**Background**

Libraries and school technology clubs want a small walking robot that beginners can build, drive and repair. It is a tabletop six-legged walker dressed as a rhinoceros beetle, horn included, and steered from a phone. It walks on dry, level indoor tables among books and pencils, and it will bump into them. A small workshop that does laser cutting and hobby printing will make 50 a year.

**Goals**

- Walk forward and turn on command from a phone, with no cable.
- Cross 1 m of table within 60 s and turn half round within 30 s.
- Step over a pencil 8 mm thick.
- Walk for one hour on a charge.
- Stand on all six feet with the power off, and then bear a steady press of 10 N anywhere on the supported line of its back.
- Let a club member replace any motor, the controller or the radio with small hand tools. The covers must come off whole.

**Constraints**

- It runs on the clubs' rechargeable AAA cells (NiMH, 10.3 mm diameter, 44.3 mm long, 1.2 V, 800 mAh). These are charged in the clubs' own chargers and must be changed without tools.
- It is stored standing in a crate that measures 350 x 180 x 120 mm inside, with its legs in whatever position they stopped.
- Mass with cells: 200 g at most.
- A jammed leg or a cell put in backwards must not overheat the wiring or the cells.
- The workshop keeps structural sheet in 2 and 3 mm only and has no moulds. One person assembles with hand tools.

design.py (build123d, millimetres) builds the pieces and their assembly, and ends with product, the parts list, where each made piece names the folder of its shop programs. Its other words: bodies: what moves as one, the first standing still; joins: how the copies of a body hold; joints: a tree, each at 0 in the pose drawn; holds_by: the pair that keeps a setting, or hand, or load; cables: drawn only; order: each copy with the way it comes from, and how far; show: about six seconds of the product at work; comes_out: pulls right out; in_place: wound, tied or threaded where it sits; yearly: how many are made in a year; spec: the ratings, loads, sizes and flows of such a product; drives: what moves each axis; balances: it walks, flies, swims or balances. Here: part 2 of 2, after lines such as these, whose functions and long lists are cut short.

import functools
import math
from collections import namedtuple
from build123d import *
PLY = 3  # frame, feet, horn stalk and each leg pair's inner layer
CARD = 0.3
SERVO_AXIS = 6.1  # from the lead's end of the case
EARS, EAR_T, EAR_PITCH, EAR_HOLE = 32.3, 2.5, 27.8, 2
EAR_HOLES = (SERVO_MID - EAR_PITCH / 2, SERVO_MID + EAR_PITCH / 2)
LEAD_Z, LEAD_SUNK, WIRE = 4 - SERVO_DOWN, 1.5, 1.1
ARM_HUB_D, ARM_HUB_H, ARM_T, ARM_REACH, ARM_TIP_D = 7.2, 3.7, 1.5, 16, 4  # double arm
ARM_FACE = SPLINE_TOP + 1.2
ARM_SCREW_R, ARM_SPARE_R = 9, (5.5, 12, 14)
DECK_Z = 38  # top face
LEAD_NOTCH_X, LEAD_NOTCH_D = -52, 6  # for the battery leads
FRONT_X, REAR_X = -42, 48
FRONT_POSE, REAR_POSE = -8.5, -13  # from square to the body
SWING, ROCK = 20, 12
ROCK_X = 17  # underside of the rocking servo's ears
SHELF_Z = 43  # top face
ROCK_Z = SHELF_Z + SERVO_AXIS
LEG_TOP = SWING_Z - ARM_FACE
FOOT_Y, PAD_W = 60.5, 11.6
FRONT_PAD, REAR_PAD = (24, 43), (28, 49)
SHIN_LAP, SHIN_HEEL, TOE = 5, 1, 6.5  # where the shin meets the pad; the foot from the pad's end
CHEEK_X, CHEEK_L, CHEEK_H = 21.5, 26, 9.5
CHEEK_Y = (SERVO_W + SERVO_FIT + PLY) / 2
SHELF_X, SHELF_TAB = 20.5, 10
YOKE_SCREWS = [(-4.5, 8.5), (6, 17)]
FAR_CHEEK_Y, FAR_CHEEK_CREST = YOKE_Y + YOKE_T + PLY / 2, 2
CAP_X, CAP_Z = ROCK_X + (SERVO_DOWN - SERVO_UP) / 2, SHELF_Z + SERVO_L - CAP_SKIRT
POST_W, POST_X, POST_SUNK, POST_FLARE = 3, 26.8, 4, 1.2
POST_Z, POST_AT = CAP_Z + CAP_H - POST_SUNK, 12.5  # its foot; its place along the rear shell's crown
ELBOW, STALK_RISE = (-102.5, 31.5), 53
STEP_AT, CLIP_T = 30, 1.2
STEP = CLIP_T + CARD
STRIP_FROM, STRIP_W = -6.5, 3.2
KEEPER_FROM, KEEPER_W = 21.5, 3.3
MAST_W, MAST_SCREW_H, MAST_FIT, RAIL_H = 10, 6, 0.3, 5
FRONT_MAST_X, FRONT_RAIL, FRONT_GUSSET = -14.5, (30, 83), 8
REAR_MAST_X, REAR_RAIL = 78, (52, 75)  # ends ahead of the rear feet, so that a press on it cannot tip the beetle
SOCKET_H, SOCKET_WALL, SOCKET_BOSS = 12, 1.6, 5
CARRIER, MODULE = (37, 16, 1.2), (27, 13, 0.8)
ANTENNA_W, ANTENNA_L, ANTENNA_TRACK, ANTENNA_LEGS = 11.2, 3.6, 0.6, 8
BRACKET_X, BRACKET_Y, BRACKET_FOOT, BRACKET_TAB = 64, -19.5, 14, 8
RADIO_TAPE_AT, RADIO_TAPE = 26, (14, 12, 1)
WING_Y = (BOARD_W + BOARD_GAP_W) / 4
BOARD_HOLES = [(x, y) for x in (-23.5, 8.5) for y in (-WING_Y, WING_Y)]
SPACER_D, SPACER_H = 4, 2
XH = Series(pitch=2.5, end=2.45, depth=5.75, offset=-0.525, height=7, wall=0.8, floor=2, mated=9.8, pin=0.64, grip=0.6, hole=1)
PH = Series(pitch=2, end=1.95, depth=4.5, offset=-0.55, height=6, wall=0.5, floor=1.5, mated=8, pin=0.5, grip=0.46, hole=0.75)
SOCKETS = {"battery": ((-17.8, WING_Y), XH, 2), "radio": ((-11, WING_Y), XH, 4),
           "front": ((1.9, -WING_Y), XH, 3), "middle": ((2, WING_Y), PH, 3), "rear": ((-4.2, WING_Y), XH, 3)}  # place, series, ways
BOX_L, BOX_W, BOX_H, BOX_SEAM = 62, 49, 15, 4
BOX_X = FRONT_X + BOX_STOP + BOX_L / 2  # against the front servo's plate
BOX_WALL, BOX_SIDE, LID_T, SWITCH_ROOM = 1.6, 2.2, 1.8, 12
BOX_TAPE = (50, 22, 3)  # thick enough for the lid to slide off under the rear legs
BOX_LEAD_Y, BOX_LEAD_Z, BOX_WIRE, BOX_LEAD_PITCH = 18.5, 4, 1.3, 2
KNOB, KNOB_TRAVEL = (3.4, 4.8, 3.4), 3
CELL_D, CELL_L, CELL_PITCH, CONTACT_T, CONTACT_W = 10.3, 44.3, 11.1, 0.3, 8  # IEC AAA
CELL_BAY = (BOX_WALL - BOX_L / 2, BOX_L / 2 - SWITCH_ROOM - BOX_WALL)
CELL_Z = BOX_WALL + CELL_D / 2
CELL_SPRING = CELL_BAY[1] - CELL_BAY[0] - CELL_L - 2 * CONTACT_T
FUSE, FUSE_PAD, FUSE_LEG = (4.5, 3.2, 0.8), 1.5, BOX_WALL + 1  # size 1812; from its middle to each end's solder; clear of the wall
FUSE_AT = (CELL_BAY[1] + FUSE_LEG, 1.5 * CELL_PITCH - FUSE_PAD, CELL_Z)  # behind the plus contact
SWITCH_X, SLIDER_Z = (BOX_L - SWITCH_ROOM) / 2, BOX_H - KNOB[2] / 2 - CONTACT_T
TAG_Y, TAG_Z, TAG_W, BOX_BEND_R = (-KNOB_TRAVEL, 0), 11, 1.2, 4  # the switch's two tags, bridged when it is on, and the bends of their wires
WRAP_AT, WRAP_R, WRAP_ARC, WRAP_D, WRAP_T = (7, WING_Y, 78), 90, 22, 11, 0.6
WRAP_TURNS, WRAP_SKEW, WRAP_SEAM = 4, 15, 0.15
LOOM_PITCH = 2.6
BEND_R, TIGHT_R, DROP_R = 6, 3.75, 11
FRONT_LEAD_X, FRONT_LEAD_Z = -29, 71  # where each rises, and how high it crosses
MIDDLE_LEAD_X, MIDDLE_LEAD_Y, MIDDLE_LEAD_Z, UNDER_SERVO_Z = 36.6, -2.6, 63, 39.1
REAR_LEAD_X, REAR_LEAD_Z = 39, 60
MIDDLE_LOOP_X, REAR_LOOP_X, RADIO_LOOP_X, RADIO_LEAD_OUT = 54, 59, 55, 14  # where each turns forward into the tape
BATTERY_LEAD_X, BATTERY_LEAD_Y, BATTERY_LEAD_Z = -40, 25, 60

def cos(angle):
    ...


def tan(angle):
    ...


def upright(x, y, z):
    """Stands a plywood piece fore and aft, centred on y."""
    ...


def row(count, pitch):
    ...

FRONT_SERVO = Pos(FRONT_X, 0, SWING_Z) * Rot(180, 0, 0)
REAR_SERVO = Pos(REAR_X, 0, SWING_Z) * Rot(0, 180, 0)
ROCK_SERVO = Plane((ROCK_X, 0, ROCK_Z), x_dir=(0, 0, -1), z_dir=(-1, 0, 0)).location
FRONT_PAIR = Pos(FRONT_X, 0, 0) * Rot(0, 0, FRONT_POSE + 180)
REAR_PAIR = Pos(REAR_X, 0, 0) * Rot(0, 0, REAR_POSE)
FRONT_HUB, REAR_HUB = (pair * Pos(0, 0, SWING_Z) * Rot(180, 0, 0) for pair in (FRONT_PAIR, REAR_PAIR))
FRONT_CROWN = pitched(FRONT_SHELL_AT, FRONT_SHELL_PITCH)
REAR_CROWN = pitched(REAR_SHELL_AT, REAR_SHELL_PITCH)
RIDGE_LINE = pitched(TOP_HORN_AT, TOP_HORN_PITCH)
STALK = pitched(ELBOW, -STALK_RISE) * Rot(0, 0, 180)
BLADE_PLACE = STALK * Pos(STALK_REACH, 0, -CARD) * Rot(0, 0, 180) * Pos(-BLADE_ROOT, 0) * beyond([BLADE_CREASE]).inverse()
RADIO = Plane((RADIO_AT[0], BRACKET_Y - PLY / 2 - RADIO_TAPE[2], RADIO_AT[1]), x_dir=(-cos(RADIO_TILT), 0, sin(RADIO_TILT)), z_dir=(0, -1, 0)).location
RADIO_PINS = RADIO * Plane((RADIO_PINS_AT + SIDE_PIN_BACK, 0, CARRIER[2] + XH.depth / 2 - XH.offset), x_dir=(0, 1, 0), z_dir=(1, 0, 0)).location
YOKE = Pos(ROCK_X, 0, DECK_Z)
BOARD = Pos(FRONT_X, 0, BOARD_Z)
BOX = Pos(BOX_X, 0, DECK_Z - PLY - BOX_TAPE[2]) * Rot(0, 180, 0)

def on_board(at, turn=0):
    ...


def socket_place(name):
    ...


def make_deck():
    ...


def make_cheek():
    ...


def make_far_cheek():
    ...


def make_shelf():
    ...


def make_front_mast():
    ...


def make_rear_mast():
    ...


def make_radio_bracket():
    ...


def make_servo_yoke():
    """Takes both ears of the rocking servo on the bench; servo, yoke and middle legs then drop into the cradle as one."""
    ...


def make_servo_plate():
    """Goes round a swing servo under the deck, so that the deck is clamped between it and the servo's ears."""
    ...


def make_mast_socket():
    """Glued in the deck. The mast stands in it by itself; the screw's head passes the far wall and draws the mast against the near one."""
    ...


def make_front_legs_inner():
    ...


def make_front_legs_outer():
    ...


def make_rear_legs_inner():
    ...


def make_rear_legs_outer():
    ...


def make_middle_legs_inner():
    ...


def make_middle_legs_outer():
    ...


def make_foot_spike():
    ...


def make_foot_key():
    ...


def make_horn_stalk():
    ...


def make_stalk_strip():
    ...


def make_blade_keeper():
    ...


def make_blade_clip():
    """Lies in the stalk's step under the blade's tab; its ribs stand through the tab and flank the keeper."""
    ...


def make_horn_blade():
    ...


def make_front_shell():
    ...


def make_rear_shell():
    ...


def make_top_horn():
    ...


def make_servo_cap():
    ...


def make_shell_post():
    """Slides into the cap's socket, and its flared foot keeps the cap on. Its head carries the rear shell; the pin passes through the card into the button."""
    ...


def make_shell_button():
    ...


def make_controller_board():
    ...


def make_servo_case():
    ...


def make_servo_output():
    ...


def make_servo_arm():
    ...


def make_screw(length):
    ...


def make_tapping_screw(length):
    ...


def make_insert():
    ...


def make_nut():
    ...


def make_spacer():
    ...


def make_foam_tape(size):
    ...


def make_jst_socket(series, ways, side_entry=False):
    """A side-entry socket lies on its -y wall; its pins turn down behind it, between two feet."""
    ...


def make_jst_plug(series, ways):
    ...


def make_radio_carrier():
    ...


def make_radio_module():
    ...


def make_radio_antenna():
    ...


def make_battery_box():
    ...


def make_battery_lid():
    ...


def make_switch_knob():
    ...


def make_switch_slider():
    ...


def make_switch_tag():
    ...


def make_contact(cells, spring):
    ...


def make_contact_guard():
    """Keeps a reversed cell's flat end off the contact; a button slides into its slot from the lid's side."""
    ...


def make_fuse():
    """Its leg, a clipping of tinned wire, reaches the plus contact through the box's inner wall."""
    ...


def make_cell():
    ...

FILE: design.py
def make_loom_tape():
    with BuildPart() as wrap:
        with BuildSketch(Plane.YZ):
            Circle(WRAP_D / 2)
            Circle(WRAP_D / 2 - WRAP_T, mode=Mode.SUBTRACT)
        revolve(axis=Axis((0, 0, -WRAP_R), (0, 1, 0)), revolution_arc=WRAP_ARC)
        edges = [Pos(0, 0, -WRAP_R) * Rot(0, WRAP_ARC * k / WRAP_TURNS, 0) * Pos(0, 0, WRAP_R) * Rot(0, 0, WRAP_SKEW) for k in range(1, WRAP_TURNS)]
        with BuildSketch(*[Plane(edge * Plane.YZ.location) for edge in edges]):  # the edge of each turn
            Circle(WRAP_D)
            Ellipse(WRAP_D / 2 / cos(WRAP_SKEW) - WRAP_SEAM, WRAP_D / 2 - WRAP_SEAM, mode=Mode.SUBTRACT)
        extrude(amount=WRAP_SEAM, both=True, mode=Mode.SUBTRACT)
    return wrap.part


# ---------------------------------------------------------------- wiring


def ribbon(colours, d, corners, first, last):
    """Wires side by side along a way of corners (point, radius). first, last: the step from one wire to the next at each end."""
    points = [Vector(p) for p, _ in corners]
    ways = [(b - a).normalized() for a, b in zip(points, points[1:])]
    across = Vector(first).normalized()
    stations = [(points[0], ways[0], across)]
    for point, (_, radius), before, after in zip(points[1:], corners[1:], ways, ways[1:]):
        angle, axis = before.get_angle(after), Axis((0, 0, 0), before.cross(after))
        start = point - before * radius * tan(angle / 2)
        spoke = before.cross(axis.direction) * radius
        stations += [(start - spoke + spoke.rotate(axis, a), before.rotate(axis, a), across.rotate(axis, a)) for a in (0, angle / 2, angle)]
        across = across.rotate(axis, angle)
    stations.append((points[-1], ways[-1], across))
    twist = (across.get_signed_angle(Vector(last), ways[-1]) + 90) % 180 - 90
    run = [sum((b[0] - a[0]).length for a, b in zip(stations[:k], stations[1:])) for k in range(len(stations))]
    pitches = [Vector(first).length] + [d * 1.05] * (len(stations) - 2) + [Vector(last).length]
    steps = [side.rotate(Axis((0, 0, 0), way), twist * s / run[-1]) * pitch for (_, way, side), s, pitch in zip(stations, run, pitches)]
    return [{"d": d, "finish": f"{colour} plastic", "through": [["frame", list(p + step * k), list(way)] for (p, way, _), step in zip(stations, steps)]}
            for colour, k in zip(colours, row(len(colours), 1))]


def plug_top(name):
    return (socket_place(name) * Pos(0, 0, SOCKETS[name][1].mated)).position


def through_loom(level, tail_x, socket):
    """From behind the tape wrap, through it, and down into a plug on the board's far wing."""
    radius, z = WRAP_R + level * LOOM_PITCH, WRAP_AT[2] + level * LOOM_PITCH
    crest, plug = WRAP_AT[0] + radius * tan(WRAP_ARC / 2), plug_top(socket)
    return [((tail_x, WING_Y, z - (tail_x - crest) * tan(WRAP_ARC)), BEND_R), ((crest, WING_Y, z), radius), ((plug.X, WING_Y, z), DROP_R + level * LOOM_PITCH), (plug, 0)]


def in_box(colour, *corners):
    """One of the battery box's own wires, by its corners in the box."""
    return ribbon([colour], BOX_WIRE, [((BOX * Pos(*corner)).position, BOX_BEND_R) for corner in corners], (1, 1, 1), (1, 1, 1))[0]


def battery_leads(way):
    """Black comes from the minus contact. Red comes from the switch, whose other tag is wired to the fuse on the plus contact."""
    (red_y, black_y), end_y, black_x = (BOX_LEAD_Y + y for y in row(2, BOX_LEAD_PITCH)), 1.5 * CELL_PITCH, SWITCH_X - BOX_LEAD_PITCH
    red = in_box("red", (SWITCH_X, TAG_Y[0], TAG_Z), (SWITCH_X, TAG_Y[0], BOX_LEAD_Z), (SWITCH_X, red_y, BOX_LEAD_Z), (BOX_L / 2, red_y, BOX_LEAD_Z))
    black = in_box("black", (CELL_BAY[1], -end_y, BOX_LEAD_Z), (black_x, -end_y, BOX_LEAD_Z), (black_x, black_y, BOX_LEAD_Z), (BOX_L / 2, black_y, BOX_LEAD_Z))
    link_y = FUSE_AT[1] - FUSE_PAD
    link = in_box("red", (FUSE_AT[0] + FUSE[2], link_y, CELL_Z), (SWITCH_X, link_y, CELL_Z), (SWITCH_X, TAG_Y[1], CELL_Z), (SWITCH_X, TAG_Y[1], TAG_Z))
    outside = ribbon(("red", "black"), BOX_WIRE, way, (0, BOX_LEAD_PITCH, 0), (0, XH.pitch, 0))
    return [link, *[{**lead, "through": start["through"][:-1] + lead["through"]} for start, lead in zip((red, black), outside)]]


def wiring():
    def spot(frame, *at):
        return (frame * Pos(*at)).position

    servo, lead, xh, ph = ("brown", "red", "orange"), (0, WIRE * 1.05, 0), (0, XH.pitch, 0), (0, PH.pitch, 0)
    front, middle, rear = (spot(frame, SERVO_AXIS - LEAD_SUNK, 0, LEAD_Z) for frame in (FRONT_SERVO, ROCK_SERVO, REAR_SERVO))
    front_plug, battery_plug = plug_top("front"), plug_top("battery")
    radio, radio_out = (spot(RADIO_PINS, 0, 0, XH.mated + out) for out in (0, RADIO_LEAD_OUT))
    box = spot(BOX, BOX_L / 2, BOX_LEAD_Y, BOX_LEAD_Z)
    front_way = [(front, 0), ((FRONT_LEAD_X, 0, front.Z), BEND_R), ((FRONT_LEAD_X, 0, FRONT_LEAD_Z), BEND_R), ((front_plug.X, front_plug.Y, FRONT_LEAD_Z), BEND_R), (front_plug, 0)]
    middle_way = [(middle, 0), ((middle.X, 0, UNDER_SERVO_Z), TIGHT_R), ((MIDDLE_LEAD_X, MIDDLE_LEAD_Y, UNDER_SERVO_Z), TIGHT_R + WIRE / 2),
                  ((MIDDLE_LEAD_X, MIDDLE_LEAD_Y, MIDDLE_LEAD_Z), BEND_R), ((MIDDLE_LOOP_X, MIDDLE_LEAD_Y, MIDDLE_LEAD_Z), BEND_R), *through_loom(-1, MIDDLE_LOOP_X, "middle")]
    rear_way = [(rear, 0), ((REAR_LEAD_X, 0, rear.Z), TIGHT_R), ((REAR_LEAD_X, 0, REAR_LEAD_Z), TIGHT_R), ((REAR_LOOP_X, 0, REAR_LEAD_Z), BEND_R), *through_loom(0, REAR_LOOP_X, "rear")]
    radio_way = [(radio, 0), (radio_out, BEND_R), *through_loom(1, RADIO_LOOP_X, "radio")]
    battery_way = [(box, 0), ((BATTERY_LEAD_X, box.Y, box.Z), BEND_R), ((LEAD_NOTCH_X, BATTERY_LEAD_Y, box.Z), BEND_R), ((LEAD_NOTCH_X, BATTERY_LEAD_Y, BATTERY_LEAD_Z), BEND_R),
                   ((battery_plug.X, battery_plug.Y, BATTERY_LEAD_Z), BEND_R), (battery_plug, 0)]
    return [
        *ribbon(servo[::-1], WIRE, front_way, lead, xh),  # in all three servo plugs, brown is pin 1, toward the near side
        *ribbon(servo[::-1], WIRE, middle_way, lead, ph),
        *ribbon(servo[::-1], WIRE, rear_way, lead, xh),
        *ribbon(("#c0287a", "black", "yellow", "white"), WIRE, radio_way, spot(RADIO_PINS, XH.pitch, 0, 0) - RADIO_PINS.position, xh),
        *battery_leads(battery_way),
    ]


if __name__ == "__main__":
    hubs = (FRONT_HUB, ROCK_SERVO, REAR_HUB)
    ears = [servo * Pos(x, 0, 0) * Rot(180, 0, 0) for servo in (FRONT_SERVO, REAR_SERVO) for x in EAR_HOLES]
    yoke_holes = [ROCK_SERVO * Pos(EAR_HOLES[0], 0, EAR_T), ROCK_SERVO * Pos(EAR_HOLES[1], 0, 0) * Rot(180, 0, 0),
                  *[YOKE * Pos(x, FAR_CHEEK_Y + PLY / 2, z) * Rot(-90, 0, 0) for x, z in YOKE_SCREWS]]
    mast_holes = [Pos(x, PLY / 2, DECK_Z + MAST_SCREW_H) * Rot(-90, 0, 0) for x in (FRONT_MAST_X, REAR_MAST_X)]
    arm_holes = [hub * Pos(0, y, ARM_FACE) for hub in hubs for y in (-ARM_SCREW_R, ARM_SCREW_R)]
    feet = [pair * Pos(pad[1] - TOE, y, 0) for pair, pad in ((FRONT_PAIR, FRONT_PAD), (REAR_PAIR, REAR_PAD)) for y in (-FOOT_Y, FOOT_Y)]
    inner, outer = Pos(0, 0, ARM_FACE), Pos(0, 0, ARM_FACE + PLY)
    lid_end, switch_end = (BOX * Pos(x, 0, CELL_Z) * Rot(0, turn, 0) for x, turn in zip(CELL_BAY, (90, -90)))
    cells = [end * Pos(0, y, CONTACT_T + CELL_SPRING) for end, y in zip((switch_end, lid_end) * 2, row(4, CELL_PITCH))]
    case, output, arm, nut, spacer = make_servo_case(), make_servo_output(), make_servo_arm(), make_nut(), make_spacer()
    plate, socket, insert, spike, key, side_strip = make_servo_plate(), make_mast_socket(), make_insert(), make_foot_spike(), make_foot_key(), make_stalk_strip()
    header, bridge, cell, tag = make_jst_socket(XH, 3), make_contact(2, True), make_cell(), make_switch_tag()
    guard = make_contact_guard()
    guards = [end * Pos(0, y, CONTACT_T) * Rot(0, 0, turn) for (end, turn), y in zip(((lid_end, 180), (switch_end, 0)) * 2, row(4, CELL_PITCH))]
    assembly = Compound(children=[
        Pos(0, 0, DECK_Z - PLY) * make_deck(),  # Deck-1
        upright(CHEEK_X, -CHEEK_Y, DECK_Z) * make_cheek(),  # Cheek-1
        upright(ROCK_X, FAR_CHEEK_Y, DECK_Z) * make_far_cheek(),  # Far cheek-1
        Pos(SHELF_X, 0, SHELF_Z - PLY) * make_shelf(),  # Shelf-1
        upright(FRONT_MAST_X, 0, DECK_Z) * make_front_mast(),  # Front mast-1
        upright(REAR_MAST_X, 0, DECK_Z) * make_rear_mast(),  # Rear mast-1
        *[Pos(x, 0, DECK_Z) * socket for x in (FRONT_MAST_X, REAR_MAST_X)],  # Mast socket
        *[hole * make_screw(8) for hole in mast_holes],  # Mast screw
        *[hole * Pos(0, 0, -PLY - SOCKET_BOSS) * Rot(180, 0, 0) * insert for hole in mast_holes],  # Mast insert
        upright(BRACKET_X, BRACKET_Y, DECK_Z) * make_radio_bracket(),  # Radio bracket-1
        *[servo * case for servo in (FRONT_SERVO, ROCK_SERVO, REAR_SERVO)],  # Servo case
        *[hub * output for hub in hubs],  # Servo output
        *[hub * arm for hub in hubs],  # Servo arm
        *[hub * inner * make_tapping_screw(5) for hub in hubs],  # Arm screw
        *[servo * Pos(0, 0, EAR_T + PLY) * plate for servo in (FRONT_SERVO, REAR_SERVO)],  # Servo plate
        *[ear * make_tapping_screw(12) for ear in ears],  # Ear screw
        YOKE * make_servo_yoke(),  # Servo yoke-1
        *[hole * make_tapping_screw(8) for hole in yoke_holes],  # Yoke screw
        FRONT_HUB * inner * make_front_legs_inner(),  # Front legs inner-1
        FRONT_HUB * outer * make_front_legs_outer(),  # Front legs outer-1
        ROCK_SERVO * inner * make_middle_legs_inner(),  # Middle legs inner-1
        ROCK_SERVO * outer * make_middle_legs_outer(),  # Middle legs outer-1
        REAR_HUB * inner * make_rear_legs_inner(),  # Rear legs inner-1
        REAR_HUB * outer * make_rear_legs_outer(),  # Rear legs outer-1
        *[hole * Pos(0, 0, PLY) * make_screw(8) for hole in arm_holes],  # Leg screw
        *[hole * Pos(0, 0, -ARM_T) * Rot(180, 0, 0) * nut for hole in arm_holes],  # Leg nut
        *[foot * upright(0, 0, 0) * spike for foot in feet],  # Foot spike
        *[foot * Rot(0, 0, 90) * upright(0, 0, 0) * key for foot in feet],  # Foot key
        upright(ELBOW[0], 0, ELBOW[1]) * make_horn_stalk(),  # Horn stalk-1
        *[STALK * upright(STRIP_FROM, y, -STEP - STRIP_W) * side_strip for y in (PLY, -PLY)],  # Stalk strip
        STALK * upright(KEEPER_FROM, 0, 0) * make_blade_keeper(),  # Blade keeper-1
        STALK * Pos(STEP_AT, 0, -STEP) * make_blade_clip(),  # Blade clip-1
        BLADE_PLACE * make_horn_blade(),  # Horn blade-1
        FRONT_CROWN * make_front_shell(),  # Front shell-1
        FRONT_CROWN * RIDGE_LINE * make_top_horn(),  # Top horn-1
        REAR_CROWN * make_rear_shell(),  # Rear shell-1
        Pos(CAP_X, 0, CAP_Z) * make_servo_cap(),  # Servo cap-1
        upright(POST_X, 0, POST_Z) * make_shell_post(),  # Shell post-1
        REAR_CROWN * Pos(POST_AT, 0, CARD) * make_shell_button(),  # Shell button-1
        BOARD * make_controller_board(),  # Controller board-1
        *[BOARD * Pos(*hole, -SPACER_H) * spacer for hole in BOARD_HOLES],  # Spacer
        *[on_board(hole) * make_screw(12) for hole in BOARD_HOLES],  # Board screw
        *[BOARD * Pos(*hole, -SPACER_H - PLY) * Rot(180, 0, 0) * nut for hole in BOARD_HOLES],  # Board nut
        *[socket_place(name) * header for name in ("front", "rear")],  # Servo header
        *[socket_place(name) * make_jst_plug(XH, 3) for name in ("front", "rear")],  # Servo plug
        socket_place("middle") * make_jst_socket(PH, 3),  # Rock header-1
        socket_place("middle") * make_jst_plug(PH, 3),  # Rock plug-1
        socket_place("radio") * make_jst_socket(XH, 4),  # Radio socket-1
        socket_place("battery") * make_jst_socket(XH, 2),  # Battery socket-1
        socket_place("battery") * make_jst_plug(XH, 2),  # Battery plug-1
        RADIO * Pos(RADIO_TAPE_AT, 0, -RADIO_TAPE[2]) * make_foam_tape(RADIO_TAPE),  # Radio tape-1
        RADIO * make_radio_carrier(),  # Radio carrier-1
        RADIO * Pos(0, 0, CARRIER[2]) * make_radio_module(),  # Radio module-1
        RADIO * Pos(ANTENNA_L / 2 + ANTENNA_TRACK, 0, CARRIER[2] + MODULE[2]) * make_radio_antenna(),  # Radio antenna-1
        RADIO_PINS * make_jst_socket(XH, 4, side_entry=True),  # Radio header-1
        *[place * make_jst_plug(XH, 4) for place in (RADIO_PINS, socket_place("radio"))],  # Radio plug
        Pos(BOX_X, 0, DECK_Z - PLY - BOX_TAPE[2]) * make_foam_tape(BOX_TAPE),  # Box tape-1
        BOX * make_battery_box(),  # Battery box-1
        BOX * make_battery_lid(),  # Battery lid-1
        BOX * Pos(SWITCH_X, -KNOB_TRAVEL / 2, BOX_H) * make_switch_knob(),  # Switch knob-1
        BOX * Pos(SWITCH_X, -KNOB_TRAVEL / 2, SLIDER_Z) * make_switch_slider(),  # Switch slider-1
        *[BOX * Pos(SWITCH_X, y, TAG_Z) * tag for y in TAG_Y],  # Switch tag
        *[place * bridge for place in (lid_end * Pos(0, -CELL_PITCH), switch_end, lid_end * Pos(0, CELL_PITCH))],  # Cell bridge
        switch_end * Pos(0, 1.5 * CELL_PITCH) * make_contact(1, False),  # Plus contact-1
        switch_end * Pos(0, -1.5 * CELL_PITCH) * make_contact(1, True),  # Minus contact-1
        *[place * guard for place in guards],  # Contact guard
        BOX * Pos(*FUSE_AT) * Rot(0, 90, 0) * make_fuse(),  # Fuse-1
        *[place * cell for place in cells],  # Cell
        Pos(*WRAP_AT) * make_loom_tape(),  # Loom tape-1
    ])


def copies(name, *numbers):
    return [f"{name}-{n}" for n in numbers]


def made(name, material, finish):
    return {"folder": name.lower().replace(" ", "_"), "material": material, "finish": finish}


def bought(name, material, finish, grams, **more):
    return {"bought": name, "material": material, "finish": finish, "grams": grams, **more}


def put(what, way, travel):
    return {"put": [what] if isinstance(what, str) else what, "from": list(way), "travel": travel}


def axis_of(frame, way=(0, 0, 1)):
    return (frame * Pos(*way)).position - frame.position


UP, DOWN, AHEAD, ASTERN, NEAR, FAR = (Vector(v) for v in ((0, 0, 1), (0, 0, -1), (-1, 0, 0), (1, 0, 0), (0, -1, 0), (0, 1, 0)))
PAIRS = {"Front": (1, DOWN, (1, 2)), "Middle": (2, AHEAD, ()), "Rear": (3, DOWN, (3, 4))}  # servo, the way its output points, feet


def pair_copies(name):
    n, _, feet = PAIRS[name]
    return [f"{name} legs inner-1", f"{name} legs outer-1", f"Servo output-{n}", f"Servo arm-{n}", f"Arm screw-{n}", *copies("Leg screw", 2 * n - 1, 2 * n),
            *copies("Leg nut", 2 * n - 1, 2 * n), *copies("Foot spike", *feet), *copies("Foot key", *feet)]


def pair_joins(name):
    n, _, feet = PAIRS[name]
    joins = [[f"{name} legs inner-1", f"{name} legs outer-1", "glue"]]
    for foot in feet:
        joins += [[f"Foot spike-{foot}", f"Foot key-{foot}", "glue"]]
        joins += [[f"Foot {plate}-{foot}", f"{name} legs {layer}-1", "glue"] for plate in ("spike", "key") for layer in ("inner", "outer")]
    return joins


def pair_steps(name):
    """The pair goes on while its servo is powered and holds its middle. With 21 teeth, the better way round of the double arm is within 4.3 degrees; a trim stored in U1 takes out the rest."""
    n, out, feet = PAIRS[name]
    steps = [{"put": [f"{name} legs inner-1"]}, put(f"{name} legs outer-1", out, 10), put(f"Servo arm-{n}", -out, 10),
             put(copies("Leg screw", 2 * n - 1, 2 * n), out, 15), put(copies("Leg nut", 2 * n - 1, 2 * n), -out, 10)]
    for foot in feet:
        steps += [{"group": f"foot {foot}", "steps": [{"put": [f"Foot spike-{foot}"]}, put(f"Foot key-{foot}", UP, 25)]}, put(f"@foot {foot}", DOWN, 15)]
    return [{"group": f"{name} pair", "steps": steps}, put(f"@{name} pair", out, 100), put(f"Arm screw-{n}", out, 15)]


def stride(front, rear):
    """The swing joints' values for angles from square to the body."""
    return {"front swing": front - FRONT_POSE, "rear swing": rear - REAR_POSE}


def gait(turning=False):
    """One cycle: rock onto the far middle foot, swing, rock onto the near one, swing back; it gains about 40 mm.
    If the pairs swing back one after the other, the moving foot slides and the beetle turns about 18 degrees."""
    back = [stride(-SWING, SWING)] * turning + [stride(-SWING, -SWING)]
    return [{"move": {"rock": -ROCK}, "seconds": 0.25}, {"move": stride(SWING, SWING), "seconds": 0.4},
            {"move": {"rock": ROCK}, "seconds": 0.25}, *[{"move": step, "seconds": 0.4} for step in back]]


SERVO = "hobby servo micro 9 g, plastic gears, 0.15 N m"
BATTERY_BOX = "covered battery holder 4 x AAA with slide switch and spring contacts, 1 A steady, 4.8 V with NiMH cells"
BLUETOOTH = "Bluetooth serial module HC-06 on carrier, 3.6 to 6 V, 40 mA"
PLYWOOD_PIECES = ["Deck", "Cheek", "Far cheek", "Shelf", "Front mast", "Rear mast", "Radio bracket", "Foot spike", "Foot key", "Horn stalk", "Stalk strip", "Blade keeper",
                  *[f"{name} legs {layer}" for name in PAIRS for layer in ("inner", "outer")]]
BOARD_SOCKETS = [*copies("Servo header", 1, 2), "Rock header-1", "Radio socket-1", "Battery socket-1"]
STALK_UP = axis_of(STALK)

product = {
    "name": "Paper and wood beetle walker",
    "yearly": 50,
    "pieces": {
        **{name: made(name, "plywood", "plywood") for name in PLYWOOD_PIECES},
        **{name: made(name, "card", "#c6c4cd card") for name in ("Front shell", "Rear shell", "Top horn", "Horn blade")},
        **{name: made(name, "PLA", "#0f5a96 plastic") for name in ("Servo cap", "Servo yoke", "Servo plate", "Mast socket", "Contact guard")},
        "Shell post": made("Shell post", "PLA", "#1668aa plastic"),
        "Shell button": made("Shell button", "PLA", "#6fb0e6 plastic"),
        "Blade clip": made("Blade clip", "PLA", "#2a82d2 plastic"),
        "Controller board": made("Controller board", "FR4", "black plastic"),
        "Servo case": bought(SERVO, "PC", "#16246e plastic", 8.3),
        "Servo output": bought(SERVO, "POM", "white plastic", 0.7),  # the moulded last gear, with a plain pilot for the servo's own tapping screw
        "Servo arm": bought("double servo arm, 21-tooth spline, two holes opened for M2", "PA6", "white plastic", 0.4),  # the two holes are drilled out by hand
        "Arm screw": {"bought": "TAPPING 2x5"},
        "Ear screw": {"bought": "TAPPING 2x12"},
        "Yoke screw": {"bought": "TAPPING 2x8"},
        **{name: {"bought": "ISO4762 M2x8"} for name in ("Leg screw", "Mast screw")},
        "Board screw": {"bought": "ISO4762 M2x12"},
        **{name: {"bought": "ISO10511 M2"} for name in ("Leg nut", "Board nut")},
        "Mast insert": {"bought": "INSERT M2x4"},
        "Spacer": bought("round spacer M2 x 2, bore 2.2, outside 4, nylon", "PA6", "black plastic", 0.02),
        "Servo header": bought("JST XH socket B3B-XH-A, 3 A", "PA6 with brass pins", "white plastic", 0.3),
        "Servo plug": bought("JST XH plug XHP-3, 3 A", "PA6", "white plastic", 0.25),
        "Rock header": bought("JST PH socket B3B-PH-K, 2 A", "PA6 with brass pins", "white plastic", 0.2),
        "Rock plug": bought("JST PH plug PHR-3, 2 A", "PA6", "white plastic", 0.15),
        "Radio socket": bought("JST XH socket B4B-XH-A, 3 A", "PA6 with brass pins", "white plastic", 0.4),
        "Radio plug": bought("JST XH plug XHP-4, 3 A", "PA6", "white plastic", 0.3),
        "Battery socket": bought("JST XH socket B2B-XH-A, 3 A", "PA6 with brass pins", "white plastic", 0.25),
        "Battery plug": bought("JST XH plug XHP-2, 3 A", "PA6", "white plastic", 0.2),
        "Radio carrier": bought(BLUETOOTH, "FR4", "#14325a plastic", 1.7),
        "Radio module": bought(BLUETOOTH, "FR4", "#2c5048 plastic", 0.9),
        "Radio antenna": bought(BLUETOOTH, "copper", "brass", 0.02),
        "Radio header": bought("JST XH socket S4B-XH-A, side entry, 3 A", "PA6 with brass pins", "white plastic", 0.45),  # soldered into the carrier's four empty holes
        "Radio tape": bought("double-sided foam tape, 1 mm", "foam", "black foam", 0.05),
        "Box tape": bought("double-sided foam tape, 3 mm", "foam", "black foam", 0.5),
        "Battery box": bought(BATTERY_BOX, "ABS", "black plastic", 18),
        "Battery lid": bought(BATTERY_BOX, "ABS", "black plastic", 5.2),
        "Switch knob": bought(BATTERY_BOX, "ABS", "grey plastic", 0.1),
        "Switch slider": bought(BATTERY_BOX, "brass", "brass", 0.04),
        "Switch tag": bought(BATTERY_BOX, "brass", "brass", 0.02),
        "Cell bridge": bought(BATTERY_BOX, "spring steel", "nickel", 0.45),
        "Plus contact": bought(BATTERY_BOX, "spring steel", "nickel", 0.15),
        "Minus contact": bought(BATTERY_BOX, "spring steel", "nickel", 0.3),
        "Fuse": bought("resettable fuse, size 1812, holds 0.75 A, trips at 1.5 A", "FR4", "#2c5048 plastic", 0.05),  # soldered in with the box open at its seam
        "Cell": bought("rechargeable cell AAA, NiMH, 1.2 V, 800 mAh", "steel", "black plastic", 11.5),  # charged outside the beetle
        "Loom tape": bought("insulating tape, wound round the leads", "PVC", "#173f86 plastic", 0.8),
    },
    "bodies": {"frame": ["Deck-1"], **{f"{name.lower()} legs": pair_copies(name) for name in PAIRS}, "lid": ["Battery lid-1"], "knob": ["Switch knob-1", "Switch slider-1"]},
    "joins": [
        *[["Deck-1", other, "glue"] for other in ("Cheek-1", "Far cheek-1", "Mast socket-1", "Mast socket-2", "Radio bracket-1", "Horn stalk-1", "Box tape-1")],
        *[["Shelf-1", other, "glue"] for other in ("Cheek-1", "Far cheek-1")],
        *[[f"Mast insert-{n}", f"Mast socket-{n}", "press"] for n in (1, 2)],
        *[["Horn stalk-1", other, "glue"] for other in ("Stalk strip-1", "Stalk strip-2", "Blade clip-1", "Blade keeper-1")],
        ["Horn blade-1", "Blade clip-1", "glue"],
        ["Front shell-1", "Front mast-1", "glue"],
        ["Top horn-1", "Front shell-1", "glue"],
        ["Rear shell-1", "Rear mast-1", "glue"],
        *[["Shell post-1", other, "glue"] for other in ("Rear shell-1", "Shell button-1")],
        ["Box tape-1", "Battery box-1", "glue"],
        ["Radio tape-1", "Radio bracket-1", "glue"],
        ["Radio tape-1", "Radio carrier-1", "glue"],
        *[["Controller board-1", socket, "solder"] for socket in BOARD_SOCKETS],
        ["Radio carrier-1", "Radio header-1", "solder"],
        ["Plus contact-1", "Fuse-1", "solder"],
        *[[f"Contact guard-{n}", contact, "glue"] for n, contact in enumerate((*copies("Cell bridge", 1, 2, 3), "Plus contact-1"), 1)],
        *[[f"Servo plug-{n}", f"Servo header-{n}", "press"] for n in (1, 2)],
        ["Rock plug-1", "Rock header-1", "press"],
        ["Radio plug-2", "Radio socket-1", "press"],
        ["Battery plug-1", "Battery socket-1", "press"],
        ["Radio plug-1", "Radio header-1", "press"],
        *[join for name in PAIRS for join in pair_joins(name)],
    ],
    "joints": [
        {"name": "front swing", "type": "hinge", "on": "frame", "moves": "front legs", "at": [FRONT_X, 0, LEG_TOP], "axis": [0, 0, 1], "range": [-SWING - FRONT_POSE, SWING - FRONT_POSE]},
        {"name": "rock", "type": "hinge", "on": "frame", "moves": "middle legs", "at": [ROCK_X - ARM_FACE, 0, ROCK_Z], "axis": [1, 0, 0], "range": [-ROCK, ROCK]},
        {"name": "rear swing", "type": "hinge", "on": "frame", "moves": "rear legs", "at": [REAR_X, 0, LEG_TOP], "axis": [0, 0, 1], "range": [-SWING - REAR_POSE, SWING - REAR_POSE]},
        {"name": "battery lid", "type": "slide", "on": "frame", "moves": "lid", "at": list((BOX * Pos(0, 0, BOX_H)).position), "axis": [1, 0, 0], "range": [0, BOX_L - SWITCH_ROOM],
         "comes_out": True, "holds_by": ["Battery lid-1", "Battery box-1"]},
        {"name": "power switch", "type": "slide", "on": "frame", "moves": "knob", "at": list((BOX * Pos(SWITCH_X, 0, BOX_H)).position), "axis": [0, 1, 0],
         "range": [0, KNOB_TRAVEL], "holds_by": ["Switch knob-1", "Battery box-1"]},
    ],
    "drives": [{"joint": joint, "by": [f"Servo case-{n}", f"Servo output-{n}"], "rated": 0.05, "peak": 0.15, "speed": 500, "brake": False}
               for n, joint in enumerate(("front swing", "rock", "rear swing"), 1)],
    "balances": True,  # it walks and lifts its feet; at rest it stands on all six without power
    # Cells: 4 x AAA NiMH, 4.8 V, through the resettable fuse F1 in the box (holds 0.75 A, trips at 1.5 A), the box's slide switch (it cuts the drives and all else) and two 24 AWG leads to J1.
    # Cell rail: 4.8 V, with 470 uF. The contact guards keep a reversed cell out of the circuit. F1 opens on a short, or if guards are missing and reversed cells drive current through D2.
    #   Radio: 40 mA, by four wires to J5: magenta plus, black ground, yellow its TXD to U1's RxD, white its RXD from U1's TxD, at 3.3 V.
    # Servo rail: 4.8 V from the cell rail through Q1 (4 A), which is off until U1 turns it on; 0.5 A walking, 1.2 A for some 30 ms as both swing servos start.
    #   Front, middle and rear servo (motor, driver and potentiometer in one case): brown, red and orange lead to J2, J3 and J4; pulses from U1.
    #   Each returns through its own 0.1 ohm shunt, which U1 reads. With 0.65 ohm in cells, contacts, F1 and Q1, one stalled servo draws 0.63 A and all three 1.6 A; rocking takes 0.35 A.
    #   U1 turns Q1 off when one servo has drawn over 0.45 A for 0.5 s, or all together over 0.9 A for 0.1 s, so the box is never above its steady 1 A for longer.
    # Logic rail: 3.3 V, 10 mA, from the regulator U2, for the ATtiny1614 U1 and the lamp. There are no brakes, sensors or fans.
    # Each lead is cut to length and crimped into a keyed plug. No two plugs on one wing of the board are alike, and the swing servos' leads each reach only their own wing.
    "cables": wiring(),
    "order": [
        {"put": ["Deck-1"]},
        {"group": "cradle", "steps": [{"put": ["Shelf-1"]}, put("Cheek-1", NEAR, 10), put("Far cheek-1", FAR, 10)]},
        put("@cradle", UP, 15),
        *[step for n in (1, 2) for step in ({"group": f"socket {n}", "steps": [{"put": [f"Mast socket-{n}"]}, put(f"Mast insert-{n}", NEAR, 10)]}, put(f"@socket {n}", UP, 15))],
        put("Radio bracket-1", UP, 40),
        put(["Servo case-1", "Servo output-1"], UP, 50),
        put(["Servo case-3", "Servo output-3"], UP, 50),
        put(copies("Servo plate", 1, 2), DOWN, 15),
        put(copies("Ear screw", 1, 2, 3, 4), UP, 40),
        {"group": "controller", "steps": [{"put": ["Controller board-1"]}, put(BOARD_SOCKETS, UP, 15)]},
        put(copies("Spacer", 1, 2, 3, 4), UP, 30),
        put("@controller", UP, 30),
        put(copies("Board screw", 1, 2, 3, 4), UP, 30),
        put(copies("Board nut", 1, 2, 3, 4), DOWN, 15),
        put("Box tape-1", DOWN, 15),
        {"group": "fused contact", "steps": [{"put": ["Plus contact-1"]}, put("Fuse-1", AHEAD, 10)]},  # soldered with the box open at its seam
        put(["Battery box-1", "Switch knob-1", "Switch slider-1", *copies("Switch tag", 1, 2), *copies("Cell bridge", 1, 2, 3), "Minus contact-1", "@fused contact"], DOWN, 40),  # against the front servo's plate, its sides in line with the deck's
        put(copies("Contact guard", 1, 2, 3, 4), DOWN, 30),
        put(copies("Cell", 1, 2, 3, 4), DOWN, 30),
        put("Battery lid-1", ASTERN, 52),
        put([*copies("Servo plug", 1, 2), "Rock plug-1", "Battery plug-1"], UP, 25),  # switch on: the servos hold their middles while the legs go on
        *pair_steps("Front"),
        *pair_steps("Rear"),
        {"group": "rocker", "steps": [{"put": ["Servo yoke-1"]}, put(["Servo case-2", "Servo output-2"], NEAR, 20), put("Yoke screw-1", AHEAD, 15), put("Yoke screw-2", ASTERN, 25),
                                      *pair_steps("Middle")]},
        put("@rocker", UP, 70),
        put(copies("Yoke screw", 3, 4), FAR, 15),
        put("Servo cap-1", UP, 15),
        put("Shell post-1", UP, 15),
        put(["Front mast-1", "Rear mast-1"], UP, 40),
        put(copies("Mast screw", 1, 2), FAR, 15),
        {"group": "radio", "steps": [{"put": ["Radio carrier-1", "Radio module-1", "Radio antenna-1"]}, put("Radio header-1", NEAR, 10)]},
        put("Radio tape-1", NEAR, 15),
        put("@radio", NEAR, 15),
        put("Radio plug-1", axis_of(RADIO_PINS), 15),
        put("Radio plug-2", UP, 25),
        {"put": ["Loom tape-1"], "in_place": "wound"},
        {"group": "horn", "steps": [{"put": ["Horn stalk-1"]}, put("Stalk strip-1", NEAR, 10), put("Stalk strip-2", FAR, 10), put("Blade clip-1", STALK_UP, 10),
                                    put("Horn blade-1", STALK_UP, 15), put("Blade keeper-1", STALK_UP, 10)]},
        put("@horn", AHEAD, 20),
        put("Rear shell-1", axis_of(REAR_CROWN), 60),
        put("Shell button-1", axis_of(REAR_CROWN), 10),
        put("Front shell-1", UP, 60),
        put("Top horn-1", axis_of(FRONT_CROWN), 20),
    ],
    "show": [*gait(), *gait(), *gait(), *gait(turning=True),
             {"move": {"rock": 0, **stride(FRONT_POSE, REAR_POSE)}, "seconds": 0.4}],
    "spec": {"grams": 180, "volts": 4.8},
}
